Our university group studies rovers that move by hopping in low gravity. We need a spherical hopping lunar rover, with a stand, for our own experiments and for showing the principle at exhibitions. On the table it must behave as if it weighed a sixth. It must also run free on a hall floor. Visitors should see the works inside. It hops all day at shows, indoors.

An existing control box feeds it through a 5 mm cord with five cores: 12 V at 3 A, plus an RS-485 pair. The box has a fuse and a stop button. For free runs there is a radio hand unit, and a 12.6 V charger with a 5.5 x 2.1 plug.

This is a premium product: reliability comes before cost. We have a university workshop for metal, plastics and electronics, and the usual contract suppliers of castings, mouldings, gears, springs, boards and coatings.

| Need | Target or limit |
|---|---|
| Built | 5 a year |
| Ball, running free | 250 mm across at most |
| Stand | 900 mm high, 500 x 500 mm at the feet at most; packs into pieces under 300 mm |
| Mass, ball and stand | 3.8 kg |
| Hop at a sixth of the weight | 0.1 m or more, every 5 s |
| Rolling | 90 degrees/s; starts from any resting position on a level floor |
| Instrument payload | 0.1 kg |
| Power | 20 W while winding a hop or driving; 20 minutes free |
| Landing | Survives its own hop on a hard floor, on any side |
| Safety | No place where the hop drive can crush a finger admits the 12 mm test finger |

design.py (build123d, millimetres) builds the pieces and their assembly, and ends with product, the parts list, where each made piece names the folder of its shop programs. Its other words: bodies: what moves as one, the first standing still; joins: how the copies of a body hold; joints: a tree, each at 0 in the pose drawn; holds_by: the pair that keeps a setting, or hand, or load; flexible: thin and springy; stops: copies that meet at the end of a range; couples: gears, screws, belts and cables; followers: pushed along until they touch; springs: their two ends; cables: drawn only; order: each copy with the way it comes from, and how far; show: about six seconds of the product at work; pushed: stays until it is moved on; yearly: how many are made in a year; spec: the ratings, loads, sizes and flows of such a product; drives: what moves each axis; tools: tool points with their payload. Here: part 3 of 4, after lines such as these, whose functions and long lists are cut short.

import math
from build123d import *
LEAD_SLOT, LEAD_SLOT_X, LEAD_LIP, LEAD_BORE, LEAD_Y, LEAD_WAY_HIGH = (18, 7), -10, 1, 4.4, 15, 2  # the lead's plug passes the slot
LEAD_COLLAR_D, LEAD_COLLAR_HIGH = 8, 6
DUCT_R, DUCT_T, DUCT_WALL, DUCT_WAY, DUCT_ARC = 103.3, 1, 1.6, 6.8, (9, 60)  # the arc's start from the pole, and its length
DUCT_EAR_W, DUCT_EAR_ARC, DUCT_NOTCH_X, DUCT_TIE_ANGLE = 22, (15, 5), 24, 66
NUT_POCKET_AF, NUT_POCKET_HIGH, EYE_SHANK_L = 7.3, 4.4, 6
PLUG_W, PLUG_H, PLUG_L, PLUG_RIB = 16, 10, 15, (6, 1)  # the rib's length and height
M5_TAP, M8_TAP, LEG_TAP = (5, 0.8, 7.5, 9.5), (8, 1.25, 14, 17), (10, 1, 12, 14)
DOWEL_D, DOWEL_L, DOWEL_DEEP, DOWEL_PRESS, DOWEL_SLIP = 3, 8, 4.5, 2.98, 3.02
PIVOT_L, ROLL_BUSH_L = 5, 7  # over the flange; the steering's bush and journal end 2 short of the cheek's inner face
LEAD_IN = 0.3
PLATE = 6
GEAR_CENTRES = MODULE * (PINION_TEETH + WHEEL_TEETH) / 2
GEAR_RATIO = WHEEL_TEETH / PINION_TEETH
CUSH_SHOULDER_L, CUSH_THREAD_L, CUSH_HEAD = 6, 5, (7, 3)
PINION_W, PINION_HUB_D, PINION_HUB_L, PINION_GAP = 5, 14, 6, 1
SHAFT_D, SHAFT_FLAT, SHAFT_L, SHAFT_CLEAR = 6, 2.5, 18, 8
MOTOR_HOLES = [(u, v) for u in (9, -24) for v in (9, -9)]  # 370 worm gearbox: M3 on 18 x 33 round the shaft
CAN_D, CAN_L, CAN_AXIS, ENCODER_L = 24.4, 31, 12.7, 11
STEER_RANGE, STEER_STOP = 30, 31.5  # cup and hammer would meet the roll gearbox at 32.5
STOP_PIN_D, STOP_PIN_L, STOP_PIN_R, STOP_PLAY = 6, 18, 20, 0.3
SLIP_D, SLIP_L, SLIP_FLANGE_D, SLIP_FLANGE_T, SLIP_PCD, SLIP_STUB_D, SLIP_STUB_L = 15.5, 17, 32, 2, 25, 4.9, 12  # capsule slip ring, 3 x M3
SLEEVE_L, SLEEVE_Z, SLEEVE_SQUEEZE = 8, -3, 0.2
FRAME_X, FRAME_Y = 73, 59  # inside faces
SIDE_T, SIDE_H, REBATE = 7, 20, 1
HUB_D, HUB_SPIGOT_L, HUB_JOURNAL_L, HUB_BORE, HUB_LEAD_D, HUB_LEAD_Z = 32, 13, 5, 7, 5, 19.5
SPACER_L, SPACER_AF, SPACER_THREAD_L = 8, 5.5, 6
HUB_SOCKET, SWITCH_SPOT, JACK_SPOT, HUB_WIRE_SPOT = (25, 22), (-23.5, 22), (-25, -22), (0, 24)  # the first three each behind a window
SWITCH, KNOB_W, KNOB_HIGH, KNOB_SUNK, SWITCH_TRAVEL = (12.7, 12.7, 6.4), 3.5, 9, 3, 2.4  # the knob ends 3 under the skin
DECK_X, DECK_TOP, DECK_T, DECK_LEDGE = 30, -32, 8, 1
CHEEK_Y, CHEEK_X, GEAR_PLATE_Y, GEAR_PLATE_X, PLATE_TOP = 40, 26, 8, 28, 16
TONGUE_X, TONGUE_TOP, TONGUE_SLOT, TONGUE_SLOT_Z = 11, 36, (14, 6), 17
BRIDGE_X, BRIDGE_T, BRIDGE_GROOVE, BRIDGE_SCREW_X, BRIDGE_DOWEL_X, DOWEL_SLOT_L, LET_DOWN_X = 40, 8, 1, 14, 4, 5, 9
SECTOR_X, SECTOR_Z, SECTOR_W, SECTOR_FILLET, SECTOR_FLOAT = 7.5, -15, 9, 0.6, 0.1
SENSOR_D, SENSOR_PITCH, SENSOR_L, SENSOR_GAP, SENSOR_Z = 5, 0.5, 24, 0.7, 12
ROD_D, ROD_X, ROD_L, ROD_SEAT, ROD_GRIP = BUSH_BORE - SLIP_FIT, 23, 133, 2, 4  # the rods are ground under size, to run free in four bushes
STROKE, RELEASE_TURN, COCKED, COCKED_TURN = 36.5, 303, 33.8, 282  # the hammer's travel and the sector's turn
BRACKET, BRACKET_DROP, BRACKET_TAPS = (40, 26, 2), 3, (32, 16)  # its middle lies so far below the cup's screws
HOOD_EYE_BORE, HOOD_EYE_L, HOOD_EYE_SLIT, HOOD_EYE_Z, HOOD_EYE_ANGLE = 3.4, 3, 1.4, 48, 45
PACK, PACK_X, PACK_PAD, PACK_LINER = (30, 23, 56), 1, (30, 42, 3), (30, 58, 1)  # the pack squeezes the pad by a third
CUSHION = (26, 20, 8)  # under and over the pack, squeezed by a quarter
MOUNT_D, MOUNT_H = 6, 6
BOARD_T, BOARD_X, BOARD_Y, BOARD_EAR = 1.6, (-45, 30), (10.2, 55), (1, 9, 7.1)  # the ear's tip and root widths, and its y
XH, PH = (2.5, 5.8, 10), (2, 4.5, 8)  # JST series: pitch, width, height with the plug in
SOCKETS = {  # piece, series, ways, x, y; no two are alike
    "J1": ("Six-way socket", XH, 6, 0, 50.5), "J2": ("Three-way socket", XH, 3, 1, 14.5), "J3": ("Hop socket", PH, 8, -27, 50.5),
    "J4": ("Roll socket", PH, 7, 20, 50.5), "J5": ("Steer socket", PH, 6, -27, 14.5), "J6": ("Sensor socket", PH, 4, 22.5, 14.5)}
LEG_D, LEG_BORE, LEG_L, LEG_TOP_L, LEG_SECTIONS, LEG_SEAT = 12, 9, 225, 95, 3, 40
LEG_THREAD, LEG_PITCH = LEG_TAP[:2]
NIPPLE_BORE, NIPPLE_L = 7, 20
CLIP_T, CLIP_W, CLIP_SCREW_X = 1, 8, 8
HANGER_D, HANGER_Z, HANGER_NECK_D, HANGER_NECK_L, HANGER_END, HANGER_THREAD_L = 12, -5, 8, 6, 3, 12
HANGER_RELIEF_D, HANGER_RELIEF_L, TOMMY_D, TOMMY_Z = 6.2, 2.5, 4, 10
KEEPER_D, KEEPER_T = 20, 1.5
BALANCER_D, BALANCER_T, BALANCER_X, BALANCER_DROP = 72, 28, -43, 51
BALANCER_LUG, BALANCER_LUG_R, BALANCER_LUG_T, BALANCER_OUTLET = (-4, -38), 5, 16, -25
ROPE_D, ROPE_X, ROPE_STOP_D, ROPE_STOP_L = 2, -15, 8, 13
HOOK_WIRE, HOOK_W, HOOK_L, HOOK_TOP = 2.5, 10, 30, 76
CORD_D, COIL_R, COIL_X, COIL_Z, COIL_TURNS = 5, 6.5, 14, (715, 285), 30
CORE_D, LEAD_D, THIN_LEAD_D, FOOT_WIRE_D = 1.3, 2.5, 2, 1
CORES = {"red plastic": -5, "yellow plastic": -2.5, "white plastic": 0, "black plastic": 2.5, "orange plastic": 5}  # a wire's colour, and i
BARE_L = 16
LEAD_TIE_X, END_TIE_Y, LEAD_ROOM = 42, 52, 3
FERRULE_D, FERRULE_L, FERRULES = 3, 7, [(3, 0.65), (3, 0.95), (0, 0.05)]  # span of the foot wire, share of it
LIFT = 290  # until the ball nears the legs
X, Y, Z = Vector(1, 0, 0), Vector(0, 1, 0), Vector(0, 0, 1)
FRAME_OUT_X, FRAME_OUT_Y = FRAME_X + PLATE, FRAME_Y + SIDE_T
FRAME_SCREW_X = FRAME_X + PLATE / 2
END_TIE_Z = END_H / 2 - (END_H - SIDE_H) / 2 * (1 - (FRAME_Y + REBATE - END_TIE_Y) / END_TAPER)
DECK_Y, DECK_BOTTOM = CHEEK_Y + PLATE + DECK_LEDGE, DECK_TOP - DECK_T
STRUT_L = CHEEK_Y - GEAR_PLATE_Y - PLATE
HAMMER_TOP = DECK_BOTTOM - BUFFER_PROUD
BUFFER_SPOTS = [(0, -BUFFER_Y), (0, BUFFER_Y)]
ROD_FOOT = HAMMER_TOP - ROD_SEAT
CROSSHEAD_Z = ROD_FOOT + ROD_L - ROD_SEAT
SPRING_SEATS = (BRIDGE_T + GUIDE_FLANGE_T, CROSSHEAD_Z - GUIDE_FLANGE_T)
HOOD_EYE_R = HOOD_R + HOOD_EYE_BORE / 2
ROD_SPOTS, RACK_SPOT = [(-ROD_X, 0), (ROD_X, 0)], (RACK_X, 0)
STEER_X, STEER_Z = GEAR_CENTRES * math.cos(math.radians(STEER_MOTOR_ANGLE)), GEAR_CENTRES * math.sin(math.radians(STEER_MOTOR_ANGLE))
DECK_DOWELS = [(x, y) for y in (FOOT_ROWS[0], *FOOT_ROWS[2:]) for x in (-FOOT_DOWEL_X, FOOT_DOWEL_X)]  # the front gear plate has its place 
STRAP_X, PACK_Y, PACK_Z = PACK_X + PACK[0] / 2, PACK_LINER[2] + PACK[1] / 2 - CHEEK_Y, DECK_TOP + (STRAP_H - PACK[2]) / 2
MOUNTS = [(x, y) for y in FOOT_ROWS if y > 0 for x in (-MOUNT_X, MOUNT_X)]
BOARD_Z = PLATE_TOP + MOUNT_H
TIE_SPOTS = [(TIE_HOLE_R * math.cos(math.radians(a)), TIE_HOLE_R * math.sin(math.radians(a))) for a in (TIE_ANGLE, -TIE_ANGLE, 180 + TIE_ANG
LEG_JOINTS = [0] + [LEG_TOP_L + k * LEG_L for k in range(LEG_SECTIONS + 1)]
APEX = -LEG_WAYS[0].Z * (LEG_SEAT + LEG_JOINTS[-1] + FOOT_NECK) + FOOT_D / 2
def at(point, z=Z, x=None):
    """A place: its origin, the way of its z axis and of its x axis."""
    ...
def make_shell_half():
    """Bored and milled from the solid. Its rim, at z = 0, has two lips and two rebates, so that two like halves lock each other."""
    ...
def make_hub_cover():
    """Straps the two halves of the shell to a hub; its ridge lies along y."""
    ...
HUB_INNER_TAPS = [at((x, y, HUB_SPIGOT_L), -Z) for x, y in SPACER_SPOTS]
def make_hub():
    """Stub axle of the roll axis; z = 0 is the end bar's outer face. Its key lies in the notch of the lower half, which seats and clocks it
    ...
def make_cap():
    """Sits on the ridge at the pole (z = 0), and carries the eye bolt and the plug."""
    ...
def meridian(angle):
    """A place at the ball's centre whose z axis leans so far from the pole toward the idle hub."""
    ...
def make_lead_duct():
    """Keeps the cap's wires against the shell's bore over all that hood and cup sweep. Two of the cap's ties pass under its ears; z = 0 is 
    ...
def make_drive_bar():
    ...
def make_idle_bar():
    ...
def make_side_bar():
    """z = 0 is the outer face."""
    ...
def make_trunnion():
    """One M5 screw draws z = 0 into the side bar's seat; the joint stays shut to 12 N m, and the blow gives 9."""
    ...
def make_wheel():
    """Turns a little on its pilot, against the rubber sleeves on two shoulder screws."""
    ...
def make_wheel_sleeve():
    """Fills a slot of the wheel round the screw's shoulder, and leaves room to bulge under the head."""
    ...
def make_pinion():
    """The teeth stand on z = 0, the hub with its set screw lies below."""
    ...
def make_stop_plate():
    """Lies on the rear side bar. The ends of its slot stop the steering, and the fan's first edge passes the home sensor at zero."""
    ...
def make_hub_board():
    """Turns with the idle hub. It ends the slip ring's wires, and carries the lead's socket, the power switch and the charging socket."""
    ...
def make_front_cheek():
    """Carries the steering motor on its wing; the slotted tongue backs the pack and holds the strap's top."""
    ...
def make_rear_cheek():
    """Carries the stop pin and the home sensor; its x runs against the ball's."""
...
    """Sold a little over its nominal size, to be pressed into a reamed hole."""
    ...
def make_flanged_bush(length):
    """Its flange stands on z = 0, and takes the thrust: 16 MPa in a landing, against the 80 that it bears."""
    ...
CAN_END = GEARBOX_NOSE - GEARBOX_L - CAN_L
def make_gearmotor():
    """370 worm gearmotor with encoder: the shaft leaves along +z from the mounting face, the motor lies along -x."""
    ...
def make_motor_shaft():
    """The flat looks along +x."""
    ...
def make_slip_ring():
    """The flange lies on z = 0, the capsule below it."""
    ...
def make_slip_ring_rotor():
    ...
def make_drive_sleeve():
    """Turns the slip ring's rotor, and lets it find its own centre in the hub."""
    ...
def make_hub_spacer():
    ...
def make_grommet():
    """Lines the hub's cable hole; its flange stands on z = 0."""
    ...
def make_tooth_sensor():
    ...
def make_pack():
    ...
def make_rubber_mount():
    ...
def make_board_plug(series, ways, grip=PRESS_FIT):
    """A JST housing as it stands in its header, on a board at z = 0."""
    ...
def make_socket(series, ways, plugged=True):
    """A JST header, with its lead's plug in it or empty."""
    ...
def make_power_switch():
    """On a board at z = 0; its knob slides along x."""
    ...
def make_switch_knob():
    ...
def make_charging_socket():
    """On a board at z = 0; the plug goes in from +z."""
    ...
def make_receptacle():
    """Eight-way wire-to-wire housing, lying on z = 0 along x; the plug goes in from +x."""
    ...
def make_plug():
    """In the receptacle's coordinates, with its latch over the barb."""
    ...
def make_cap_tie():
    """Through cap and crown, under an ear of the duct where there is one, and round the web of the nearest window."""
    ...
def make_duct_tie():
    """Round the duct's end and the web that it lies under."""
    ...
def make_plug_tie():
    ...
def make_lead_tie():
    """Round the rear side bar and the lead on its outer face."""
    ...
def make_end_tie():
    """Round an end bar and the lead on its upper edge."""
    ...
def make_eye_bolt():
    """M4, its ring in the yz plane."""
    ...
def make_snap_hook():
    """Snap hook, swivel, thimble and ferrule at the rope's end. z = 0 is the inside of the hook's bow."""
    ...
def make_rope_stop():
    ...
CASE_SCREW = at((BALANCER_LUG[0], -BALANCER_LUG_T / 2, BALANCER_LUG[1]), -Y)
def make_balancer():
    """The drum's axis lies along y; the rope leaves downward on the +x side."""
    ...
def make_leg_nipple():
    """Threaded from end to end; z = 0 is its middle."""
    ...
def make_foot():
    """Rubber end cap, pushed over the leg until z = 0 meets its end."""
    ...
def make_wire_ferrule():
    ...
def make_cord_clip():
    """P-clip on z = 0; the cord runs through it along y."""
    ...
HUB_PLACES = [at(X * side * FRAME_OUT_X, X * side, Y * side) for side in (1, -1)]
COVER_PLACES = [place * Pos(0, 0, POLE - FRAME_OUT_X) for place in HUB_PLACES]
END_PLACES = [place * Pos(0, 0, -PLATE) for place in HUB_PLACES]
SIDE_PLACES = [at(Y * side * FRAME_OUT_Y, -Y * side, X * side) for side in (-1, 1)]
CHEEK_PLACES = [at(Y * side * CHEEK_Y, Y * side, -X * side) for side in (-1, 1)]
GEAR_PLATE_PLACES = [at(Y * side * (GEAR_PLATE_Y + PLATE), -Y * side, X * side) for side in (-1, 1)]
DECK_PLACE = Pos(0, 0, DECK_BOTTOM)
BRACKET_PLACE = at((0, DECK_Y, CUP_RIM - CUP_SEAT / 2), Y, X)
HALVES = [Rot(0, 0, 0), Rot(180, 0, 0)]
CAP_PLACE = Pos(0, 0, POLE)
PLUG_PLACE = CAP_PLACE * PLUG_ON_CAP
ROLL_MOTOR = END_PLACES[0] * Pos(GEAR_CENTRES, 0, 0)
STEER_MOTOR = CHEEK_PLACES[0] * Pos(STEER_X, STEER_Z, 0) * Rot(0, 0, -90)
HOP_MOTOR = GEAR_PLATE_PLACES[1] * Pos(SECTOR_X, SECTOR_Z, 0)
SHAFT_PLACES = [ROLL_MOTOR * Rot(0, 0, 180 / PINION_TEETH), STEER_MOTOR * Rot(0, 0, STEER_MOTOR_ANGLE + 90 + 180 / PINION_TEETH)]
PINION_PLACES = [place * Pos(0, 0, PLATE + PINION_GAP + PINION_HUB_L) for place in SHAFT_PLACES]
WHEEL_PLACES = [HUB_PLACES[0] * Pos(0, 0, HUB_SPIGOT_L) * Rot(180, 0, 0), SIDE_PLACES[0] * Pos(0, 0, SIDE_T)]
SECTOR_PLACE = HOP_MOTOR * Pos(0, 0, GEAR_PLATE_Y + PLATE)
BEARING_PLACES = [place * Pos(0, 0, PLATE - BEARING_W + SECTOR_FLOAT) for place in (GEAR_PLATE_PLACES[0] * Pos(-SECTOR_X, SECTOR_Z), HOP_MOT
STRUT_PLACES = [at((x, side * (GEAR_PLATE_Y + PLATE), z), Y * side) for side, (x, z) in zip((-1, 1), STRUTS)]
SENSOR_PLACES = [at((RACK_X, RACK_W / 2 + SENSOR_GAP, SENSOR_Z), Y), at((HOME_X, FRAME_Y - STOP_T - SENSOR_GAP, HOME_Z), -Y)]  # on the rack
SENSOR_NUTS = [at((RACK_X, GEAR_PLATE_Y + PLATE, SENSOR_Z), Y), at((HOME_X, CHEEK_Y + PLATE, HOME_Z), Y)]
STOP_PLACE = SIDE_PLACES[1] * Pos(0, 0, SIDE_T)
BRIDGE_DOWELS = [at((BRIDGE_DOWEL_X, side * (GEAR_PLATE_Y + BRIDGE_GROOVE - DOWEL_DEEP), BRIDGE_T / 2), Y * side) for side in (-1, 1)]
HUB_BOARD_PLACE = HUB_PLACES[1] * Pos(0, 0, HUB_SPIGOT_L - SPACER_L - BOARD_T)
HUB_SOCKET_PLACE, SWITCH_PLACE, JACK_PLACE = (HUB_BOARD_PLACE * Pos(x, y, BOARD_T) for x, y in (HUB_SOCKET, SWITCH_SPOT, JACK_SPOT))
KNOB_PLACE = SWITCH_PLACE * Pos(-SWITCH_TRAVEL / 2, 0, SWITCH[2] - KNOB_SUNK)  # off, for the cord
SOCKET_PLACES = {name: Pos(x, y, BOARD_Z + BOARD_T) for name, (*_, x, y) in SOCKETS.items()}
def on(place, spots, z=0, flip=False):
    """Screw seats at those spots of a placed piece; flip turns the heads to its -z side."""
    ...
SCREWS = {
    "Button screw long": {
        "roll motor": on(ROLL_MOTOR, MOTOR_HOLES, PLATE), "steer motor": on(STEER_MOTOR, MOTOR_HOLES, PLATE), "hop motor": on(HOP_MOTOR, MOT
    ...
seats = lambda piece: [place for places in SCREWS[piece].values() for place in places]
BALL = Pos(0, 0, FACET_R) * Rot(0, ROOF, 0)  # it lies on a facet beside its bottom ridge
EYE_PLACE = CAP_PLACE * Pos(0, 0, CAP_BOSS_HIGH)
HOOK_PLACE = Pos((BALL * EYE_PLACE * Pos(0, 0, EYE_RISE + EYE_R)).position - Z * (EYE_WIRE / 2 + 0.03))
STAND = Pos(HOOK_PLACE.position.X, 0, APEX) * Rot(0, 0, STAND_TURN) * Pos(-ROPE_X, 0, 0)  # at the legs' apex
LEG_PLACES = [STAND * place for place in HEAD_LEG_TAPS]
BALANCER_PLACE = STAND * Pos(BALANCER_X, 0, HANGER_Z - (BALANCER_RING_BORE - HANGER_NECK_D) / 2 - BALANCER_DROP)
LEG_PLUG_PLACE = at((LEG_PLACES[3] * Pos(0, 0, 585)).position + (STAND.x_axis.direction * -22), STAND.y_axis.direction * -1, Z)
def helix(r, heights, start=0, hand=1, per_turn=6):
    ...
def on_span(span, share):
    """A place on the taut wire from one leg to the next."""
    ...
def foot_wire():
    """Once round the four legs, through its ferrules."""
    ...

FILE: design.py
if __name__ == "__main__":
    shell_half, hub_cover, hub, side_bar, trunnion, wheel, pinion = make_shell_half(), make_hub_cover(), make_hub(), make_side_bar(), make_trunnion(), make_wheel(), make_pinion()
    guide_rod, hop_spring, leg_section, top_section = make_guide_rod(), make_hop_spring(), make_leg_section(), make_top_section()
    gearmotor, motor_shaft, outer_ring, inner_ring, bush, dowel = make_gearmotor(), make_motor_shaft(), make_bearing_outer(), make_bearing_inner(), make_bush(), make_dowel()
    buffer, pivot_bush, trunnion_screw, bottom_section, ferrule = make_buffer(), make_flanged_bush(PIVOT_L), make_large_button_screw(12), make_bottom_section(), make_wire_ferrule()
    cap_tie, rubber_mount, receptacle, plug, foot = make_cap_tie(), make_rubber_mount(), make_receptacle(), make_plug(), make_foot()
    long_screw, short_screw, shoulder_screw, cover_screw, crosshead_screw = make_button_screw(12), make_button_screw(6), make_shoulder_screw(), make_countersunk_screw(3, 10), make_countersunk_screw(4, 12)
    deck_screw, bridge_screw, rod_screw, pinion_screw = make_cap_screw(3, 12), make_cap_screw(3, 8), make_cap_screw(4, 12), make_set_screw(3, 4)
    spring_guide, cushion, cush_sleeve, sensor, sensor_nut = make_spring_guide(), make_pack_cushion(), make_wheel_sleeve(), make_tooth_sensor(), make_nut(SENSOR_D, 8, 2.5)
    hub_spacer, lead_tie, end_tie, roll_bush, nipple = make_hub_spacer(), make_lead_tie(), make_end_tie(), make_flanged_bush(ROLL_BUSH_L), make_leg_nipple()
    strut, strut_screw, medium_screw = make_strut(), make_cap_screw(3, 40), make_button_screw(8)
    sockets = {name: BALL * SOCKET_PLACES[name] * make_socket(series, ways) for name, (_, series, ways, _, _) in SOCKETS.items()}
    assembly = Compound(children=[
        STAND * make_stand_head(),  # Stand head-1
        *[place * top_section for place in LEG_PLACES],  # Top section
        *[place * Pos(0, 0, z) * leg_section for z in LEG_JOINTS[1:-2] for place in LEG_PLACES],  # Leg section
        *[place * Pos(0, 0, LEG_JOINTS[-2]) * bottom_section for place in LEG_PLACES],  # Bottom section
        *[place * Pos(0, 0, z) * nipple for z in LEG_JOINTS[:-1] for place in LEG_PLACES],  # Leg nipple
        *[place * Pos(0, 0, LEG_JOINTS[-1]) * foot for place in LEG_PLACES],  # Foot
        *[STAND * on_span(*spot) * ferrule for spot in FERRULES],  # Wire ferrule
        STAND * HEAD_CLIP * make_cord_clip(),  # Cord clip-1
        STAND * HEAD_CLIP_TAP * Pos(0, 0, 2 * CLIP_T) * short_screw,  # Clip screw-1
        STAND * HEAD_HANGER_TAP * make_hanger_pin(),  # Hanger pin-1
        STAND * HEAD_HANGER_TAP * HANGER_KEEPER * ring(5.3, KEEPER_D, KEEPER_T),  # Keeper washer-1
        STAND * HEAD_HANGER_TAP * HANGER_KEEPER * Pos(0, 0, KEEPER_T) * make_large_button_screw(10),  # Keeper screw-1
        BALANCER_PLACE * make_balancer(),  # Balancer-1
        HOOK_PLACE * make_snap_hook(),  # Snap hook-1
        HOOK_PLACE * Pos(0, 0, HOOK_TOP) * make_rope_stop(),  # Rope stop-1
        *[BALL * place * shell_half for place in HALVES],  # Shell half
        *[BALL * place * hub_cover for place in COVER_PLACES],  # Hub cover
        *[BALL * place * hub for place in HUB_PLACES],  # Hub
        BALL * CAP_PLACE * make_cap(),  # Cap-1
        *[BALL * CAP_PLACE * at((0, 0, 0), Z, (x, y, 0)) * cap_tie for x, y in TIE_SPOTS],  # Cap tie
        BALL * make_lead_duct(),  # Lead duct-1
        BALL * meridian(DUCT_TIE_ANGLE) * Rot(0, 0, 90) * make_duct_tie(),  # Duct tie-1
        BALL * EYE_PLACE * make_eye_bolt(),  # Eye bolt-1
        BALL * CAP_PLACE * Pos(0, 0, NUT_POCKET_HIGH - 3.2) * make_nut(4, 7, 3.2),  # Eye nut-1
        *[place * receptacle for place in (BALL * PLUG_PLACE, LEG_PLUG_PLACE)],  # Receptacle
        *[place * plug for place in (BALL * PLUG_PLACE, LEG_PLUG_PLACE)],  # Plug
        BALL * PLUG_PLACE * Rot(0, 0, 90) * make_plug_tie(),  # Plug tie-1
        BALL * END_PLACES[0] * make_drive_bar(),  # Drive bar-1
        BALL * END_PLACES[1] * make_idle_bar(),  # Idle bar-1
        *[BALL * place * side_bar for place in SIDE_PLACES],  # Side bar
        *[BALL * Pos(x, FRAME_Y, 0) * Rot(0, 0, 90) * lead_tie for x in (-LEAD_TIE_X, LEAD_TIE_X)],  # Lead tie
        *[BALL * Pos(x, END_TIE_Y, 0) * end_tie for x in (FRAME_SCREW_X, -FRAME_SCREW_X)],  # End tie
        *[BALL * place * roll_bush for place in HUB_PLACES],  # Roll bush
        *[BALL * place * Pos(0, 0, SIDE_T - REBATE) * trunnion for place in SIDE_PLACES],  # Trunnion
        *[BALL * place * Rot(180, 0, 0) * trunnion_screw for place in SIDE_PLACES],  # Trunnion screw
        *[BALL * place * Pos(0, 0, PLATE) * pivot_bush for place in CHEEK_PLACES],  # Pivot bush
        *[BALL * place * wheel for place in WHEEL_PLACES],  # Wheel
        *[BALL * place * cush_sleeve for place in seats("Shoulder screw")],  # Wheel sleeve
        BALL * STOP_PLACE * make_stop_plate(),  # Stop plate-1
        BALL * CHEEK_PLACES[1] * Pos(STOP_PIN_R, 0, (FRAME_Y - CHEEK_Y - STOP_PIN_L) / 2) * ring(0, STOP_PIN_D, STOP_PIN_L, LEAD_IN),  # Stop pin-1
        *[BALL * place * pinion for place in PINION_PLACES],  # Pinion
        *[BALL * place * at((SHAFT_FLAT + 4, 0, -PINION_HUB_L / 2), X) * pinion_screw for place in PINION_PLACES],  # Pinion screw
        *[BALL * place * gearmotor for place in (ROLL_MOTOR, STEER_MOTOR)],  # Gearmotor
        *[BALL * place * motor_shaft for place in SHAFT_PLACES],  # Gearmotor shaft
        *[BALL * place * outer_ring for place in BEARING_PLACES],  # Bearing outer
        *[BALL * place * inner_ring for place in BEARING_PLACES],  # Bearing inner

        BALL * END_PLACES[1] * make_slip_ring(),  # Slip ring-1
        BALL * END_PLACES[1] * make_slip_ring_rotor(),  # Slip ring rotor-1
        BALL * HUB_PLACES[1] * at((0, HUB_D / 2, HUB_LEAD_Z), Y) * make_grommet(),  # Grommet-1
        BALL * HUB_PLACES[1] * Pos(0, 0, SLEEVE_Z) * make_drive_sleeve(),  # Drive sleeve-1
        *[BALL * HUB_PLACES[1] * place * hub_spacer for place in HUB_INNER_TAPS],  # Hub spacer
        BALL * HUB_BOARD_PLACE * make_hub_board(),  # Hub board-1
        BALL * HUB_SOCKET_PLACE * make_socket(XH, len(CORES), plugged=False),  # Hub socket-1
        BALL * HUB_SOCKET_PLACE * make_board_plug(XH, len(CORES)),  # Lead plug-1
        BALL * SWITCH_PLACE * make_power_switch(),  # Power switch-1
        BALL * KNOB_PLACE * make_switch_knob(),  # Switch knob-1
        BALL * JACK_PLACE * make_charging_socket(),  # Charging socket-1
        BALL * DECK_PLACE * make_deck(),  # Deck-1
        BALL * CHEEK_PLACES[0] * make_front_cheek(),  # Front cheek-1
        BALL * CHEEK_PLACES[1] * make_rear_cheek(),  # Rear cheek-1
        BALL * GEAR_PLATE_PLACES[0] * make_front_gear_plate(),  # Front gear plate-1
        BALL * GEAR_PLATE_PLACES[1] * make_rear_gear_plate(),  # Rear gear plate-1
        BALL * make_bridge(),  # Bridge-1
        *[BALL * place * strut for place in STRUT_PLACES],  # Strut
        *[BALL * place * Pos(0, 0, STRUT_L + PLATE) * strut_screw for place in STRUT_PLACES],  # Strut screw
        BALL * make_hood(),  # Hood-1
        *[BALL * place * dowel for place in (*on(Pos(), DECK_DOWELS, DECK_TOP - DOWEL_DEEP), *BRIDGE_DOWELS)],  # Dowel
        *[BALL * Pos(x, y, z) * bush for z in (DECK_BOTTOM, 0) for x, y in ROD_SPOTS],  # Bush
        *[BALL * Pos(x, y, HAMMER_TOP) * buffer for x, y in BUFFER_SPOTS],  # Buffer
        BALL * HOP_MOTOR * gearmotor,  # Hop motor-1
        BALL * HOP_MOTOR * Rot(0, 0, 180) * motor_shaft,  # Hop motor shaft-1
        BALL * SECTOR_PLACE * make_sector_pinion(),  # Sector pinion-1
        BALL * SECTOR_PLACE * at((-SHAFT_FLAT - 5, 0, 0), -X) * make_set_screw(4, 5),  # Sector screw-1
        *[BALL * place * sensor for place in SENSOR_PLACES],  # Tooth sensor
        *[BALL * place * sensor_nut for place in SENSOR_NUTS],  # Sensor nut
        BALL * Pos(0, 0, HAMMER_TOP) * make_hammer(),  # Hammer-1
        BALL * make_hammer_cup(),  # Hammer cup-1
        BALL * BRACKET_PLACE * make_instrument_bracket(),  # Instrument bracket-1
        *[BALL * Pos(x, y, ROD_FOOT) * guide_rod for x, y in ROD_SPOTS],  # Guide rod
        BALL * Pos(*RACK_SPOT, ROD_FOOT) * make_rack(),  # Rack-1
        BALL * Pos(0, 0, CROSSHEAD_Z) * make_crosshead(),  # Crosshead-1
        *[BALL * Pos(x, y, SPRING_SEATS[0]) * hop_spring for x, y in ROD_SPOTS],  # Hop spring
        *[BALL * place * spring_guide for place in (*on(Pos(), ROD_SPOTS, BRIDGE_T), *on(Pos(), ROD_SPOTS, CROSSHEAD_Z, flip=True))],  # Spring guide
        BALL * Pos(PACK_X, PACK_Y, PACK_Z) * make_pack(),  # Battery pack-1
        *[BALL * Pos(PACK_X, PACK_Y, z) * cushion for z in (DECK_TOP, TONGUE_TOP - CUSHION[2])],  # Pack cushion
        BALL * GEAR_PLATE_PLACES[0] * Pos(-PACK_X, (DECK_TOP + PLATE_TOP) / 2, -PACK_PAD[2]) * make_pack_pad(),  # Pack pad-1
        BALL * CHEEK_PLACES[0] * Pos(PACK_X, PACK_Z + PACK[2] / 2, -PACK_LINER[2]) * make_pack_liner(),  # Pack liner-1
        BALL * Pos(STRAP_X, PACK_Y, DECK_TOP) * make_pack_strap(),  # Pack strap-1
        *[BALL * Pos(x, y, PLATE_TOP) * rubber_mount for x, y in MOUNTS],  # Board mount
        BALL * Pos(0, 0, BOARD_Z) * make_control_board(),  # Control board-1
        sockets["J1"],  # Six-way socket-1
        sockets["J2"],  # Three-way socket-1
        sockets["J3"],  # Hop socket-1
        sockets["J4"],  # Roll socket-1
        sockets["J5"],  # Steer socket-1
        sockets["J6"],  # Sensor socket-1
        *[BALL * place * long_screw for place in seats("Button screw long")],  # Button screw long
        *[BALL * place * medium_screw for place in seats("Button screw medium")],  # Button screw medium
        *[BALL * place * shoulder_screw for place in seats("Shoulder screw")],  # Shoulder screw
        *[BALL * place * short_screw for place in seats("Button screw short")],  # Button screw short
        *[BALL * place * deck_screw for place in seats("Deck screw")],  # Deck screw
        *[BALL * place * bridge_screw for place in seats("Bridge screw")],  # Bridge screw
        *[BALL * place * rod_screw for place in seats("Rod screw")],  # Rod screw
        *[BALL * place * crosshead_screw for place in seats("Crosshead screw")],  # Crosshead screw
        *[BALL * place * cover_screw for place in seats("Cover screw")],  # Cover screw
        BALANCER_PLACE * CASE_SCREW * short_screw,  # Case screw-1
    ])

# ---------------------------------------------------------------- the product
def point(*p, place=BALL):
    return tuple((place * Pos(*p)).position)


def way(v, place=BALL):
    return tuple((place * Pos(v)).position - place.position)


def copies(piece, *numbers):
    return [f"{piece}-{n}" for n in numbers]


def screws(piece, *held):
    """The copies of a screw that hold those things."""
    names = [name for name, places in SCREWS[piece].items() for _ in places]
    return [f"{piece}-{n}" for n, name in enumerate(names, 1) if name in held]


def made(folder, material, finish, **more):
    return {"folder": folder, "material": material, "finish": finish, **more}


def thread(d, pitch, place, deep, male=False):
    return {"male": male, "d": d, "pitch": pitch, "from": point(0, 0, 0, place=place), "to": point(0, 0, -deep, place=place)}


def put(names, v=None, travel=40, place=BALL, **more):
    step = {"put": [names] if isinstance(names, str) else names, **more}
    return step if v is None else {**step, "from": way(Vector(v), place), "travel": travel}


def group(name, *steps):
    return {"group": name, "steps": list(steps)}


def bearing(n):
    return [f"Bearing outer-{n}", f"Bearing inner-{n}"]


def leg(n):
    """The copies of one leg, from the head down."""
    tubes = [f"Top section-{n}", *[f"Leg section-{n + 4 * k}" for k in range(LEG_SECTIONS - 1)], f"Bottom section-{n}"]
    return [*[name for k, tube in enumerate(tubes) for name in (f"Leg nipple-{n + 4 * k}", tube)], f"Foot-{n}"]


def course(runs):
    """(body, point, direction) along runs of (body, place, points)."""
    spots = [(body, Vector(point(*p, place=place))) for body, place, points in runs for p in points]
    legs = [(b - a).normalized() for (_, a), (_, b) in zip(spots, spots[1:])]
    return [(body, p, (before + after).normalized()) for (body, p), before, after in zip(spots, [legs[0], *legs], [*legs, legs[-1]])]


def cable(d, finish, *runs):
    return {"d": d, "finish": finish, "through": [[body, tuple(p), tuple(along)] for body, p, along in course(runs)]}


def harness(*runs):
    """Three cores laid side by side along one course: plus, minus, and the thin signal wires together."""
    cores, across = {"red plastic": [], "black plastic": [], "yellow plastic": []}, Vector(1, 2, 3)
    for body, p, along in course(runs):
        across = (across - along * across.dot(along)).normalized()
        for k, through in enumerate(cores.values()):
            through.append([body, tuple(p + across.rotate(Axis((0, 0, 0), along), 120 * k) * 0.6 * CORE_D), tuple(along)])
    return [{"d": CORE_D, "finish": finish, "through": through} for finish, through in cores.items()]


SHEET, BAR, HARD_ALLOY = "aluminium 5052-H32", "aluminium 6061-T6", "aluminium 7075-T6"
MILD_STEEL, GEAR_STEEL, SHEET_STEEL = "mild steel S235", "alloy steel 42CrMo4", "steel DC01"
MOTOR_THREADS = [thread(3, 0.5, Pos(x, y, 0), 8) for x, y in MOTOR_HOLES]
LEG_TOP_THREAD = thread(LEG_THREAD, LEG_PITCH, Rot(180, 0, 0), LEG_TAP[2])
GEARMOTOR = "worm gear motor 370, 12 V, 40 rpm, 0.55 N m, stall 1.6 N m at 1.5 A, with Hall encoder"
HOP_GEARMOTOR = "worm gear motor 370, 12 V, 15 rpm, 1.5 N m, stall 2.5 N m at 1.5 A, with Hall encoder"
SLIP_RING = "capsule slip ring, 12 ways of 2 A"
POWER_SWITCH = "slide switch, two poles, changeover, 3 A at 28 V, 9 mm knob"
BOARD_SOCKETS = [f"{piece}-1" for piece, *_ in SOCKETS.values()]
HUB_BOARD_PARTS = ["Hub socket-1", "Power switch-1", "Charging socket-1"]
ROPE_OUTLET = point(ROPE_X - BALANCER_X, 0, BALANCER_OUTLET, place=BALANCER_PLACE)


def to_socket(name):
    """The last two points of a lead: down into its plug."""
    _, (_, _, high), _, x, y = SOCKETS[name]
    return [(x, y, BOARD_Z + BOARD_T + high + rise) for rise in (2, 0)]


def over_side_bar(side):
    """A lead's way through the tie on an end bar, over the rear side bar, and through the tie on that toward the steering axis."""
    y = FRAME_OUT_Y + LEAD_ROOM / 2
    on_end_bar = [(side * FRAME_SCREW_X, END_TIE_Y + k, END_TIE_Z + LEAD_ROOM / 2 - k / 6) for k in (-3, 3)]
    return [*on_end_bar, (side * 72, 62, 13), (side * 65, y + 0.7, 9.5), *[(side * (LEAD_TIE_X + k), y, z) for k, z in ((13, 1.5), (4, 0), (-4, 0))], (side * 14, 71, 0)]


def round_hood(side):
    """A lead's way from front to back through the two eyes at one end of the hood."""
    front, back = ([eye.position + eye.z_axis.direction * side * -k for k in (-HOOD_EYE_L, HOOD_EYE_L)] for eye in hood_eyes(side))
    return [*front, (side * (ROD_X + HOOD_EYE_R + 0.5), 0, HOOD_EYE_Z), *back]


def bare_wires(body, place, start, faces, end=None):
    """A cord's wires from the end of its sheath into a housing, and if there is a further sheath."""
    fan = lambda y, face, sheath: [(sheath[0], sheath[1] + y / 4, sheath[2]), (face + math.copysign(CORD_D, sheath[0] - face), 0.8 * y, PLUG_H / 2), (face, y, PLUG_H / 2)]
    return [cable(CORE_D, finish, (body, place, [*fan(y, faces[0], start), *(fan(y, faces[1], end)[::-1] if end else [])])) for finish, y in CORES.items()]


def cap_lead():
    """Loose wires from the receptacle down through the cap's two holes and the crown's slot, then side by side in the duct to the hub."""
    wires = []
    for k, (finish, y) in enumerate(CORES.items(), -2):
        side, beside = (-1, k + 1) if k < 1 else (1, 2 * k - 3)
        hole = X * CORE_D * beside * side + Y * side * LEAD_Y
        over_cap = [hole + Vector(0, beside - 1, 11)] if side < 0 else [(-2, -10 + k, 10 + 2 * k), (-9 - k, 0, 13 + 2 * k), (-6, 11 + k, 11 + 2 * k)]
        under_cap = [hole + Z * LEAD_COLLAR_HIGH, hole + Z * 3, hole + Vector(-1, -side, 1), (LEAD_SLOT_X + 2 + hole.X, side * 6, 0.8), (LEAD_SLOT_X + 0.3, 2 * k, -2.6)]
        in_duct = [(meridian(angle) * Pos(0, CORE_D * k, DUCT_R + DUCT_T + CORE_D / 2)).position for angle in range(DUCT_ARC[0], sum(DUCT_ARC) + 1, 6)]
        out_of_duct = [(-98.5, CORE_D * k - 3.5, 32 - CORE_D * k), (-95, XH[0] * k - 20, 31 - CORE_D * k)]
        into_plug = [(-XH[0] * k, rise, XH[2] + out) for rise, out in ((2, 3.5), (0, 0))]
        wires.append(cable(CORE_D, finish, ("shell", BALL * PLUG_PLACE, [(-PLUG_L / 2 - out, y, PLUG_H / 2) for out in (0, 2)]), ("shell", BALL * CAP_PLACE, [*over_cap, *under_cap]),
                           ("shell", BALL, [*in_duct, *out_of_duct]), ("shell", BALL * HUB_SOCKET_PLACE, into_plug)))
    return wires


CORD_ENDS = [(-PLUG_L / 2 - BARE_L, -8, PLUG_H / 2), (1.5 * PLUG_L + BARE_L, -5, PLUG_H / 2), (1.5 * PLUG_L + BARE_L / 2, 0, PLUG_H / 2 + BARE_L / 2)]  # under and over the leg's plug, and at the cap's
COIL_STEPS = 6 * COIL_TURNS
COIL = helix(COIL_R, [COIL_Z[0] - APEX + (COIL_Z[1] - COIL_Z[0]) * (1.35 * k / COIL_STEPS - 0.35 * (k / COIL_STEPS) ** 2) for k in range(COIL_STEPS + 1)], 90, -1)

product = {
    "name": "Spherical hopping lunar rover on its display stand",
    "yearly": 5,
    "pieces": {
        **{name: made(name.lower().replace(" ", "_"), SHEET, "aluminium") for name in ["Hub cover", "Pack strap", "Instrument bracket"]},
        **{name: made(name.lower().replace(" ", "_"), BAR, "aluminium") for name in [
            "Shell half", "Hub", "Deck", "Front cheek", "Rear cheek", "Front gear plate", "Rear gear plate", "Bridge", "Strut", "Crosshead"]},
        **{name: made(name.lower().replace(" ", "_"), HARD_ALLOY, "aluminium") for name in ["Drive bar", "Idle bar", "Side bar", "Trunnion", "Wheel"]},
        "Cap": made("cap", "PA12", "black plastic"),
        "Lead duct": made("lead_duct", "PA12", "black plastic"),
        "Hood": made("hood", "resin", "clear"),
        "Stop plate": made("stop_plate", SHEET_STEEL, "zinc steel"),
        "Pinion": made("pinion", GEAR_STEEL, "blackened steel"),
        "Sector pinion": made("sector_pinion", GEAR_STEEL, "blackened steel"),
        "Rack": made("rack", GEAR_STEEL, "blackened steel"),
        "Guide rod": made("guide_rod", "hardened shaft steel", "steel"),
        "Hammer": made("hammer", MILD_STEEL, "zinc steel"),
        "Hammer cup": made("hammer_cup", MILD_STEEL, "zinc steel"),
        "Hop spring": made("hop_spring", "spring steel", "steel"),
        "Spring guide": made("spring_guide", "acetal (POM)", "black plastic"),
        "Buffer": made("buffer", "rubber NR", "black rubber"),
        "Wheel sleeve": made("wheel_sleeve", "rubber NR", "black rubber"),
        "Pack pad": made("pack_pad", "foam", "black rubber"),
        "Pack liner": made("pack_liner", "PC", "black plastic"),
        "Pack cushion": made("pack_cushion", "foam", "black rubber"),
        "Control board": made("control_board", "FR4", "#5a3214 plastic"),
        "Hub board": made("hub_board", "FR4", "#5a3214 plastic"),
        "Stand head": made("stand_head", BAR, "black paint", threads=[thread(8, 1.25, HEAD_HANGER_TAP, M8_TAP[2]), *[thread(LEG_THREAD, LEG_PITCH, place, LEG_TAP[2]) for place in HEAD_LEG_TAPS]]),
        **{name: made(name.lower().replace(" ", "_"), BAR, "black paint", threads=[LEG_TOP_THREAD, thread(LEG_THREAD, LEG_PITCH, Pos(0, 0, length), LEG_TAP[2])])
           for name, length in (("Top section", LEG_TOP_L), ("Leg section", LEG_L))},
        "Bottom section": made("bottom_section", BAR, "black paint", threads=[LEG_TOP_THREAD]),
        "Hanger pin": made("hanger_pin", "stainless steel 303", "stainless steel", threads=[thread(8, 1.25, Pos(0, 0, -HANGER_RELIEF_L), HANGER_THREAD_L - HANGER_RELIEF_L, male=True)]),
        "Gearmotor": {"bought": GEARMOTOR, "finish": "zinc steel", "material": "zinc", "grams": 155, "threads": MOTOR_THREADS},
        "Gearmotor shaft": {"bought": GEARMOTOR, "finish": "steel", "material": "steel", "grams": 8},
        "Hop motor": {"bought": HOP_GEARMOTOR, "finish": "zinc steel", "material": "zinc", "grams": 155, "threads": MOTOR_THREADS},
        "Hop motor shaft": {"bought": HOP_GEARMOTOR, "finish": "steel", "material": "steel", "grams": 8},
        "Bearing outer": {"bought": "BEARING 6800"},
        "Bearing inner": {"bought": "BEARING 6800"},
        "Bush": {"bought": "PTFE-lined steel plain bearing 8x10x8, ISO 3547", "finish": "zinc steel", "material": "steel", "grams": 1.6},
        "Pivot bush": {"bought": "polymer flanged plain bearing 10x12x5, ISO 3547", "finish": "dark grey plastic", "material": "PA6-GF30", "grams": 0.5},
        "Roll bush": {"bought": "polymer flanged plain bearing 10x12x7, ISO 3547", "finish": "dark grey plastic", "material": "PA6-GF30", "grams": 0.6},
        "Slip ring": {"bought": SLIP_RING, "finish": "black plastic", "material": "PC", "grams": 10},
        "Slip ring rotor": {"bought": SLIP_RING, "finish": "black plastic", "material": "PC", "grams": 2},
        "Grommet": {"bought": "rubber sleeve grommet for a 5 mm hole", "finish": "black rubber", "material": "rubber", "grams": 0.1},
        "Drive sleeve": {"bought": "silicone sleeve 4.7 x 7.2 x 8", "finish": "white rubber", "material": "silicone", "grams": 0.2},
        "Shoulder screw": {"bought": "shoulder screw 4 x 6, M3", "finish": "blackened steel", "material": "steel", "grams": 1.6, "threads": [thread(3, 0.5, Pos(), CUSH_THREAD_L, male=True)]},
        "Hub spacer": {"bought": "hexagon spacer M3 x 8, male and female", "finish": "brass", "material": "brass", "grams": 1.8,
                       "threads": [thread(3, 0.5, Pos(), SPACER_THREAD_L, male=True), thread(3, 0.5, Pos(0, 0, SPACER_L), SPACER_THREAD_L)]},
        "Tooth sensor": {"bought": "Hall gear-tooth sensor M5x0.5, true at power-on, 5 to 24 V, open collector", "finish": "stainless steel", "material": "stainless steel", "grams": 4,
                         "threads": [thread(SENSOR_D, SENSOR_PITCH, Pos(0, 0, SENSOR_L), SENSOR_L, male=True)]},
        "Sensor nut": {"bought": "ISO4035 M5x0.5"},
        "Battery pack": {"bought": "lithium battery pack 3S 11.1 V 0.85 Ah, with protection board and thermistor", "finish": "black plastic", "grams": 78},
        "Board mount": {"bought": "rubber anti-vibration standoff M3 x 6, male and female", "finish": "black rubber", "material": "brass", "grams": 0.8,
                        "threads": [thread(3, 0.5, Pos(), 4.5, male=True), thread(3, 0.5, Pos(0, 0, MOUNT_H), 5)]},
        **{piece: {"bought": f"JST {'XH' if series == XH else 'PH'} header and plug, {ways} ways, {3 if series == XH else 2} A", "finish": "white plastic", "material": "PA6", "grams": 0.1 * series[0] * ways}
           for piece, series, ways, _, _ in SOCKETS.values()},
        "Hub socket": {"bought": "JST XH header, 5 ways, 3 A", "finish": "white plastic", "material": "PA6", "grams": 0.7},
        "Lead plug": {"bought": "JST XH plug, 5 ways, 3 A", "finish": "white plastic", "material": "PA6", "grams": 0.6},
        "Power switch": {"bought": POWER_SWITCH, "finish": "zinc steel", "material": "steel", "grams": 2.5},
        "Switch knob": {"bought": POWER_SWITCH, "finish": "black plastic", "material": "PA6", "grams": 0.3},
        "Charging socket": {"bought": "upright DC socket 5.5 x 2.1, 2.5 A", "finish": "black plastic", "material": "PA6", "grams": 1.5},
        "Receptacle": {"bought": "wire-to-wire connector receptacle, 8 ways, 5 A", "finish": "#e6e1c8 plastic", "material": "PA6", "grams": 3},
        "Plug": {"bought": "wire-to-wire connector plug with latch, 8 ways, 5 A", "finish": "#e6e1c8 plastic", "material": "PA6", "grams": 3},
        **{name: {"bought": "cable tie 2.5 x 100", "finish": "black plastic", "material": "PA6", "grams": 0.3, "flexible": True} for name in ("Cap tie", "Duct tie", "Plug tie", "Lead tie", "End tie")},
        "Eye bolt": {"bought": "eye bolt M4, stainless", "finish": "stainless steel", "material": "stainless steel", "grams": 4, "threads": [thread(4, 0.7, Pos(), EYE_SHANK_L, male=True)]},
        "Eye nut": {"bought": "ISO4032 M4"},
        "Snap hook": {"bought": "swivel snap hook clip with thimble and ferrule", "finish": "stainless steel", "material": "stainless steel", "grams": 11},
        "Rope stop": {"bought": "rubber rope stop for 2 mm rope", "finish": "black rubber", "material": "rubber", "grams": 1},
        "Balancer": {"bought": "spring balancer, 1.5 to 3 kg, 1 m of rope", "finish": "#f2b705 paint", "material": "steel", "grams": 420,
                     "threads": [thread(3, 0.5, CASE_SCREW, 9)]},
        "Leg nipple": {"bought": "aluminium threaded tube M10x1 x 20", "finish": "aluminium", "material": "aluminium", "grams": 1.7,
                       "threads": [thread(LEG_THREAD, LEG_PITCH, Pos(0, 0, NIPPLE_L / 2), NIPPLE_L, male=True)]},
        "Foot": {"bought": "rubber end cap for 12 mm tube", "finish": "black rubber", "material": "rubber", "grams": 3},
        "Wire ferrule": {"bought": "aluminium crimp ferrule for 1 mm wire rope", "finish": "aluminium", "material": "aluminium", "grams": 0.1},
        "Cord clip": {"bought": "nylon P-clip for 5 mm cable", "finish": "black plastic", "material": "PA6", "grams": 0.5},
        "Keeper washer": {"bought": "penny washer 5.3 x 20 x 1.5", "finish": "stainless steel", "material": "stainless steel", "grams": 3.4},
        "Dowel": {"bought": "ISO2338 3x8"},
        "Stop pin": {"bought": "hardened dowel pin 6 m6 x 18, ISO 8734", "finish": "steel", "material": "steel", "grams": 4},
        "Pinion screw": {"bought": "ISO4026 M3x4"},
        "Sector screw": {"bought": "ISO4026 M4x5"},
        "Button screw long": {"bought": "ISO7380 M3x12"},
        "Button screw medium": {"bought": "ISO7380 M3x8"},
        "Button screw short": {"bought": "ISO7380 M3x6"},
        "Trunnion screw": {"bought": "ISO7380 M5x12"},
        "Keeper screw": {"bought": "ISO7380 M5x10"},
        "Clip screw": {"bought": "ISO7380 M3x6"},
        "Case screw": {"bought": "ISO7380 M3x6", "finish": "zinc steel"},
        "Deck screw": {"bought": "ISO4762 M3x12"},
        "Bridge screw": {"bought": "ISO4762 M3x8"},
        "Strut screw": {"bought": "ISO4762 M3x40"},
        "Rod screw": {"bought": "ISO4762 M4x12"},
        "Crosshead screw": {"bought": "ISO10642 M4x12"},
        "Cover screw": {"bought": "ISO10642 M3x10"},
    },
    "bodies": {
        "stand": ["Stand head-1"],
        "shell": [*copies("Shell half", 1, 2), *copies("Hub cover", 1, 2), *copies("Hub", 1, 2), *screws("Cover screw", "drive", "idle"), "Wheel-1", *copies("Wheel sleeve", 1, 2),
                  *screws("Shoulder screw", "roll wheel"), "Slip ring rotor-1", "Drive sleeve-1", "Grommet-1", *copies("Hub spacer", 1, 2, 3), "Hub board-1",
                  *screws("Button screw short", "hub board"), *HUB_BOARD_PARTS, "Lead plug-1", "Cap-1", *copies("Cap tie", 1, 2, 3, 4), "Eye bolt-1", "Eye nut-1",
                  "Lead duct-1", "Duct tie-1", "Receptacle-1", "Plug-1", "Plug tie-1", "Snap hook-1", "Rope stop-1"],
        "knob": ["Switch knob-1"],
        "frame": ["Drive bar-1", "Idle bar-1", *copies("Side bar", 1, 2), *copies("Trunnion", 1, 2), "Wheel-2", *copies("Wheel sleeve", 3, 4), "Stop plate-1", "Gearmotor-1", "Slip ring-1", *copies("Lead tie", 1, 2),
                  *copies("End tie", 1, 2), *copies("Roll bush", 1, 2), *copies("Trunnion screw", 1, 2), *screws("Button screw long", "roll motor", "front side bar", "rear side bar"),
                  *screws("Shoulder screw", "steer wheel"), *screws("Button screw short", "slip ring", "stop plate")],
        "pendulum": ["Deck-1", "Front cheek-1", "Rear cheek-1", "Front gear plate-1", "Rear gear plate-1", "Bridge-1", "Hammer cup-1", "Stop pin-1", *copies("Dowel", *range(1, 9)), *copies("Bush", 1, 2, 3, 4),
                     *copies("Buffer", 1, 2), "Gearmotor-2", "Hop motor-1", *copies("Bearing outer", 1, 2), *copies("Pivot bush", 1, 2), *copies("Tooth sensor", 1, 2), *copies("Sensor nut", 1, 2),
                     *copies("Hop spring", 1, 2), *copies("Spring guide", 1, 2), "Battery pack-1", "Pack pad-1", "Pack liner-1", *copies("Pack cushion", 1, 2), "Pack strap-1", *copies("Board mount", 1, 2, 3, 4),
                     "Control board-1", *BOARD_SOCKETS, *screws("Button screw long", "steer motor", "hop motor"), *screws("Button screw short", "strap", "board"),
                     "Hood-1", "Instrument bracket-1", *screws("Cover screw", "bracket"), *screws("Button screw medium", "front of cup", "hood"), *copies("Strut", 1, 2), *copies("Strut screw", 1, 2),
                     *screws("Deck screw", "gear plates", "cheeks"), *screws("Bridge screw", "front", "rear")],
        "hammer": ["Hammer-1", *copies("Guide rod", 1, 2), "Rack-1", "Crosshead-1", *copies("Spring guide", 3, 4), *screws("Rod screw", "hammer"), *screws("Crosshead screw", "crosshead")],
        "sector": ["Sector pinion-1", "Sector screw-1", "Hop motor shaft-1", *copies("Bearing inner", 1, 2)],
        "roll pinion": ["Pinion-1", "Pinion screw-1", "Gearmotor shaft-1"],
        "steer pinion": ["Pinion-2", "Pinion screw-2", "Gearmotor shaft-2"],
    },
    # Every screw and set screw in the ball, and the lower half of each leg nipple, is set with threadlocker, which is not listed as a join
    "joins": [
        # The inner rings are pressed up to the pinion's shoulders; the outer rings slide into the gear plates, and are shut in between their lips.
        *[[name, "Sector pinion-1", "press"] for name in copies("Bearing inner", 1, 2)],
        *[[f"Roll bush-{n}", bar, "press"] for n, bar in enumerate(["Drive bar-1", "Idle bar-1"], 1)],
        *[[f"Pivot bush-{n}", cheek, "press"] for n, cheek in enumerate(["Front cheek-1", "Rear cheek-1"], 1)],
        *[[f"Bush-{n}", plate, "press"] for n, plate in enumerate(["Deck-1", "Deck-1", "Bridge-1", "Bridge-1"], 1)],
        *[[f"Dowel-{n}", "Deck-1" if n <= len(DECK_DOWELS) else "Bridge-1", "press"] for n in range(1, 9)],
        ["Stop pin-1", "Rear cheek-1", "press"],
        *[[name, "Control board-1", "solder"] for name in BOARD_SOCKETS],
        *[[name, "Hub board-1", "solder"] for name in HUB_BOARD_PARTS],
        ["Lead plug-1", "Hub socket-1", "press"],
        ["Drive sleeve-1", "Slip ring rotor-1", "press"], ["Drive sleeve-1", "Hub-2", "press"],
        *[[name, held, "tie"] for name in copies("Cap tie", 1, 2, 3, 4) for held in ("Cap-1", "Shell half-1")],
        ["Plug tie-1", "Cap-1", "tie"], ["Plug tie-1", "Receptacle-1", "tie"], *[[name, "Side bar-2", "tie"] for name in copies("Lead tie", 1, 2)],
        ["End tie-1", "Drive bar-1", "tie"], ["End tie-2", "Idle bar-1", "tie"],
        ["Duct tie-1", "Shell half-1", "tie"], *[[name, "Lead duct-1", "tie"] for name in ("Duct tie-1", *copies("Cap tie", 3, 4))],
        *[[f"Plug-{n}", f"Receptacle-{n}", "snap"] for n in (1, 2)],
        ["Grommet-1", "Hub-2", "press"],
        *[[name, "Deck-1", "glue"] for name in copies("Buffer", 1, 2)],
        ["Pack pad-1", "Front gear plate-1", "glue"], ["Pack liner-1", "Front cheek-1", "glue"], ["Pack cushion-1", "Deck-1", "glue"], ["Pack cushion-2", "Pack strap-1", "glue"],
        *[[f"Foot-{n}", f"Bottom section-{n}", "press"] for n in (1, 2, 3, 4)],
        ["Snap hook-1", "Eye bolt-1", "linked"],
        ["Balancer-1", "Hanger pin-1", "linked"],
    ],
    # The controller steers 30 degrees each way from the home sensor's edge. That sensor shows at any angle on which side of zero the pendulum is.
    "joints": [
        {"name": "lift", "type": "cord", "on": "stand", "moves": "shell", "at": ROPE_OUTLET, "axis": [0, 0, -1], "range": [-LIFT, 0], "holds_by": "load"},
        {"name": "roll", "type": "hinge", "on": "shell", "moves": "frame", "at": point(0, 0, 0), "axis": way(X)},
        {"name": "steer", "type": "hinge", "on": "frame", "moves": "pendulum", "at": point(0, 0, 0), "axis": way(Y), "range": [-STEER_STOP, STEER_STOP]},
        {"name": "wind", "type": "hinge", "on": "pendulum", "moves": "sector", "at": point(SECTOR_X, 0, SECTOR_Z), "axis": way(-Y)},
        {"name": "hop", "type": "slide", "on": "pendulum", "moves": "hammer", "at": point(0, 0, HAMMER_TOP), "axis": way(Z), "range": [-STROKE, 0]},
        {"name": "roll motor", "type": "hinge", "on": "frame", "moves": "roll pinion", "at": point(FRAME_X, GEAR_CENTRES, 0), "axis": way(X)},
        {"name": "steer motor", "type": "hinge", "on": "pendulum", "moves": "steer pinion", "at": point(STEER_X, -CHEEK_Y, STEER_Z), "axis": way(Y)},
        {"name": "switch", "type": "slide", "on": "shell", "moves": "knob", "at": point(0, 0, 0, place=BALL * KNOB_PLACE), "axis": way(X, BALL * KNOB_PLACE), "range": [0, SWITCH_TRAVEL],
         "holds_by": ["Switch knob-1", "Power switch-1"]},
    ],
    "stops": [{"joint": "hop", "at": 0, "between": ["Hammer-1", "Buffer-1"]}, *[{"joint": "steer", "at": end, "between": ["Stop pin-1", "Stop plate-1"]} for end in (-STEER_STOP, STEER_STOP)],
              *[{"joint": "switch", "at": end, "between": ["Switch knob-1", "Power switch-1"]} for end in (0, SWITCH_TRAVEL)]],
    "couples": [
        {"follows": "roll motor", "drive": "roll", "ratio": GEAR_RATIO, "between": ["Pinion-1", "Wheel-1"]},
        {"follows": "steer motor", "drive": "steer", "ratio": GEAR_RATIO, "between": ["Pinion-2", "Wheel-2"]},
    ],
    # The teeth push the rack down, but it doesn't stay: at 303 degrees the last one leaves and the springs throw it back, 3 mm into the buffers
    "followers": [{"joint": "hop", "between": ["Rack-1", "Sector pinion-1"], "pushed": True}],
    "springs": [{"copy": f"Hop spring-{n}", "from": ["pendulum", point(x, y, SPRING_SEATS[0])], "to": ["hammer", point(x, y, SPRING_SEATS[1])]} for n, (x, y) in enumerate(ROD_SPOTS, 1)],

    # Peaks are what the drivers' limits let through. Wound down, the pendulum asks 0.95 N m of roll and 0.6 of steer; the springs' 159 N ask 1.45 of wind.
    # The pendulum shifts the free ball's weight 22 mm with the hammer at rest and 29 wound down. Tipping over a facet's edge takes 13.6 and over its corner 26,
    #   so the ball starts wound down, from any facet and up a slope of 2 degrees; steering then gives 14.5 sideways.
    # The worms lock themselves and there is no brake of its own
    "drives": [
        {"joint": "roll", "by": ["Gearmotor-1", "Gearmotor shaft-1"], "rated": 1.35, "peak": 1.7, "speed": 90, "brake": True},
        {"joint": "steer", "by": ["Gearmotor-2", "Gearmotor shaft-2"], "rated": 1.35, "peak": 1.7, "speed": 90, "brake": True},
        {"joint": "wind", "by": ["Hop motor-1", "Hop motor shaft-1"], "rated": 1.5, "peak": 2.2, "speed": 90, "brake": True},
    ],
    "tools": [{"on": "Instrument bracket-1", "at": point(0, BRACKET_DROP, BRACKET[2], place=BALL * BRACKET_PLACE), "payload_kg": 0.1}],  # room for 50 x 30 x 25, with its middle 4 above that of the threads; the display unit carries none
    # 12 V, 3 A: from the control box (fuse and latching stop button, so the button cuts every drive) through the leg's plug, the coiled cord,
    #   the cap's plug, the hub's socket, the power switch and the slip ring (two rings a pole) to J1. The cord has one core for plus, two for ground
    #   and a pair for the serial line, which is RS-485 (U8): it bears 7 V between the two grounds, and the motors' current makes 0.6.
    # 11.1 V, 3 A: the pack on J2, fused by F2. Its plus leaves by J1 for the power switch. Off, that joins it only to the charging socket, through a diode
    #   (12.6 V, 0.8 A), and lets the cord through. On, it cuts the cord off and sends the plus back as ARMED, which wakes only the 3.3 V rail. Q1 joins it to the
    #   motors' rail while the radio U7 is linked to the hand unit; that unit's stop button, or a lost link, opens Q1. Control box, hand unit and charger are left out.
    # 3.3 V, 80 mA: the board's regulator, for microcontroller, radio, transceiver, inertial sensor and encoders.
    # Hop motor and encoder: driver U3, J3. Roll motor and encoder: U4, J4. Steering motor and encoder: U5, J5. Both tooth sensors, on the motors' rail: J6.
    #   The first sees the rack's notch from the cocked place on, also after a power cut. To stand down, the hop motor runs back and lowers the springs' load tooth by tooth.
    # U3 limits to 1.28 A, U4 and U5 to 0.7 A: 2.8 A in all, which supply, plugs, switch and slip ring bear; the board's fuses are 3.15 A.
    # The frame's two leads are tied to the end bars and to the outside of the rear side bar, and cross the steering axis there.
    "cables": [
        cable(ROPE_D, "steel", ("stand", Pos(), [ROPE_OUTLET]), ("shell", HOOK_PLACE, [(0, 0, HOOK_TOP)])),
        cable(FOOT_WIRE_D, "steel", ("stand", STAND, foot_wire())),
        cable(CORD_D, "black rubber", ("stand", STAND * Pos(0, 0, -APEX), [(-235, 275, CORD_D / 2), (-215, 228, CORD_D / 2), (-205, 204, 16)]), ("stand", LEG_PLACES[3], [(-10, 8, 720), (-7, 6, 650)]),
              ("stand", LEG_PLUG_PLACE, CORD_ENDS[:1])),
        *bare_wires("stand", LEG_PLUG_PLACE, CORD_ENDS[0], (-PLUG_L / 2, 1.5 * PLUG_L), CORD_ENDS[1]),
        cable(CORD_D, "black rubber", ("stand", LEG_PLUG_PLACE, CORD_ENDS[1:2]), ("stand", LEG_PLACES[3], [(-11, 9, 500), (-8, 6, 420)]),
              ("stand", LEG_PLACES[3], helix(9, [345 - 10 * k for k in range(29)], 150, 1)),
              ("stand", STAND, [(-7, 41, -82), (-1, 40, -50), (0, 39, -10), (2, 32, 9), (8, 17, 14), (17, 3, 14)]),
              ("stand", STAND * HEAD_CLIP, [(0, y, CORD_D / 2 + CLIP_T) for y in (10, 0, -12)]), ("stand", STAND, [(23, 4, -40)]),
              ("stand", STAND * Pos(COIL_X, 0, 0), COIL[: COIL_STEPS // 2]), ("shell", STAND * Pos(COIL_X, 0, 0), [*COIL[COIL_STEPS // 2:], (7, 2, COIL_Z[1] - APEX - 14)]),
              ("shell", BALL * PLUG_PLACE, CORD_ENDS[2:])),
        *bare_wires("shell", BALL * PLUG_PLACE, CORD_ENDS[2], (1.5 * PLUG_L,)),
        *cap_lead(),
        *harness(("shell", BALL * HUB_BOARD_PLACE, [(*HUB_WIRE_SPOT, BOARD_T + rise) for rise in (0, 6)]),
                 ("shell", BALL * HUB_PLACES[1], [(0, 22, HUB_LEAD_Z - 2), (0, HUB_D / 2, HUB_LEAD_Z), (0, 5, HUB_LEAD_Z), (0, 0, HUB_LEAD_Z - 5), (0, 0, SLIP_STUB_L - PLATE)])),
        *harness(("frame", BALL, [(SLIP_L - FRAME_X, 0, 0), (-53, 0, 0), (-49, 0, 5), (-53, 0, 11), (-66, 1, 20), (-75, 10, 19.5), (-76, 30, 16.8), *over_side_bar(-1)]),
                 ("pendulum", BALL, [(-4, 79, 10), (-3, 72, 28), (0, 58, 41), *to_socket("J1")])),
        cable(LEAD_D, "blue plastic", ("frame", BALL * ROLL_MOTOR, [(CAN_END - 7, y, -CAN_AXIS) for y in (11.2, 13)]),
              ("frame", BALL, [(63, -28, 21), (73, -8, 20), (76, 12, 18.5), (76, 32, 16.5), *over_side_bar(1)]),
              ("pendulum", BALL, [(5, 79, 10), (9, 72, 27), (18, 58, 38), *to_socket("J4")])),
        cable(LEAD_D, "red plastic", ("pendulum", BALL * STEER_MOTOR, [(CAN_END - 7, y, -CAN_AXIS) for y in (11.2, 13)]),
              ("pendulum", BALL, [(-13, -22, 53), (-15, -14, 50), (-23, -12.3, 48), *round_hood(-1), (-26, 13.5, 43), *to_socket("J5")])),
        *harness(("pendulum", BALL, [(10, PACK_Y + PACK[1] / 2 + out, z) for out, z in ((0, 25), (2.5, 26))]),
                 ("pendulum", BALL, [(13, -12.5, 34), (21, -12.5, 45), *round_hood(1), (18, 13, 46.5), (6, 14.5, 42), *to_socket("J2")])),
        cable(LEAD_D, "#7a1020 plastic", ("pendulum", BALL * HOP_MOTOR, [(CAN_END - 7, y, -CAN_AXIS) for y in (11.2, 13)]),
              ("pendulum", BALL, [(-54, 31, 12), (-49, 40, 30), (-35, 49, 38), *to_socket("J3")])),
        cable(THIN_LEAD_D, "black plastic", ("pendulum", BALL * SENSOR_PLACES[0], [(0, 0, SENSOR_L + k) for k in (0, 2)]),
              ("pendulum", BALL, [(-2, 35, 15), (5, 34, 17), (14, 27, 17), (28, 20, 15), (33, 18, 23), (28, 16, 34), *to_socket("J6")])),
        cable(THIN_LEAD_D, "black plastic", ("pendulum", BALL * SENSOR_PLACES[1], [(0, 0, SENSOR_L + k) for k in (0, 2)]),
              ("pendulum", BALL, [(27, 24, 10), (33, 21, 22), (28, 18.5, 34), *to_socket("J6")])),
    ],
    # For service the lead's plug is drawn, the eight cover screws come out and either half lifts away; the roll axis then turns any part to the open side.
    "order": [
        group("cap", put("Cap-1"), put("Eye nut-1", -Z, 15), put("Eye bolt-1", Z, 15)),
        group("upper half", put("Shell half-1"), put("@cap", Z, 20), put("Lead duct-1", -Z, 110), put(copies("Cap tie", 1, 2, 3, 4), in_place="threaded"),
              put("Duct tie-1", in_place="threaded"), put("Receptacle-1", Z, 20, BALL * PLUG_PLACE), put("Plug tie-1", in_place="threaded")),
        group("bridge", put("Bridge-1"), put(copies("Bush", 3, 4), Z, 15), put("Dowel-7", -Y, 10), put("Dowel-8", Y, 10)),
        # Each bearing is pressed on by its inner ring, with the pinion's other end on the anvil.
        group("sector", put("Sector pinion-1"), put(bearing(1), -Y, 15), put(bearing(2), Y, 15)),
        # The hop motor's screws are drawn tight last, through the front plate, when the pinion in its two bearings has centred the shaft.
        group("hop drive", put("Rear gear plate-1"), put("Tooth sensor-1", Y, 25), put("Sensor nut-1", Y, 20), put("@bridge", -Y, 15), put(screws("Bridge screw", "rear"), Y, 15),
              put(["Hop motor-1", "Hop motor shaft-1"], Y, 25), put(screws("Button screw long", "hop motor"), -Y, 25), put("@sector", -Y, 30), put("Sector screw-1", -X, 10),
              put("Front gear plate-1", -Y, 15), put(screws("Bridge screw", "front"), -Y, 15), put("Pack pad-1", -Y, 10)),
        group("steer drive", put("Front cheek-1"), put("Pivot bush-1", -Y, 15), put("Pack liner-1", Y, 10), put(["Gearmotor-2", "Gearmotor shaft-2"], Y, 25), put(screws("Button screw long", "steer motor"), -Y, 20),
              put("Pinion-2", -Y, 20), put("Pinion screw-2", X, 12, BALL * PINION_PLACES[1])),
        group("rear cheek", put("Rear cheek-1"), put("Tooth sensor-2", Y, 25), put("Sensor nut-2", Y, 15), put("Pivot bush-2", Y, 15), put("Stop pin-1", Y, 10)),
        # The rod screws are drawn tight before the cup goes on, when the bushes have set the rods in their seats.
        group("hammer", put("Hammer-1"), put([*copies("Guide rod", 1, 2), "Rack-1"], Z, 10), put(screws("Rod screw", "hammer"), -Z, 30)),
        group("pack", put("Pack strap-1"), put("Pack cushion-2", -Z, 10), put("Battery pack-1", -Z, 80)),
        group("board", put("Control board-1"), put(BOARD_SOCKETS, Z, 10)),
        group("front side bar", put("Side bar-1"), put("Trunnion-1", Y, 10), put("Trunnion screw-1", -Y, 15), put("Wheel-2", Y, 25), put(copies("Wheel sleeve", 3, 4), Y, 10),
              put(screws("Shoulder screw", "steer wheel"), Y, 15)),
        group("rear side bar", put("Side bar-2"), put("Trunnion-2", -Y, 10), put("Trunnion screw-2", Y, 15), put("Stop plate-1", -Y, 25), put(screws("Button screw short", "stop plate"), -Y, 15)),
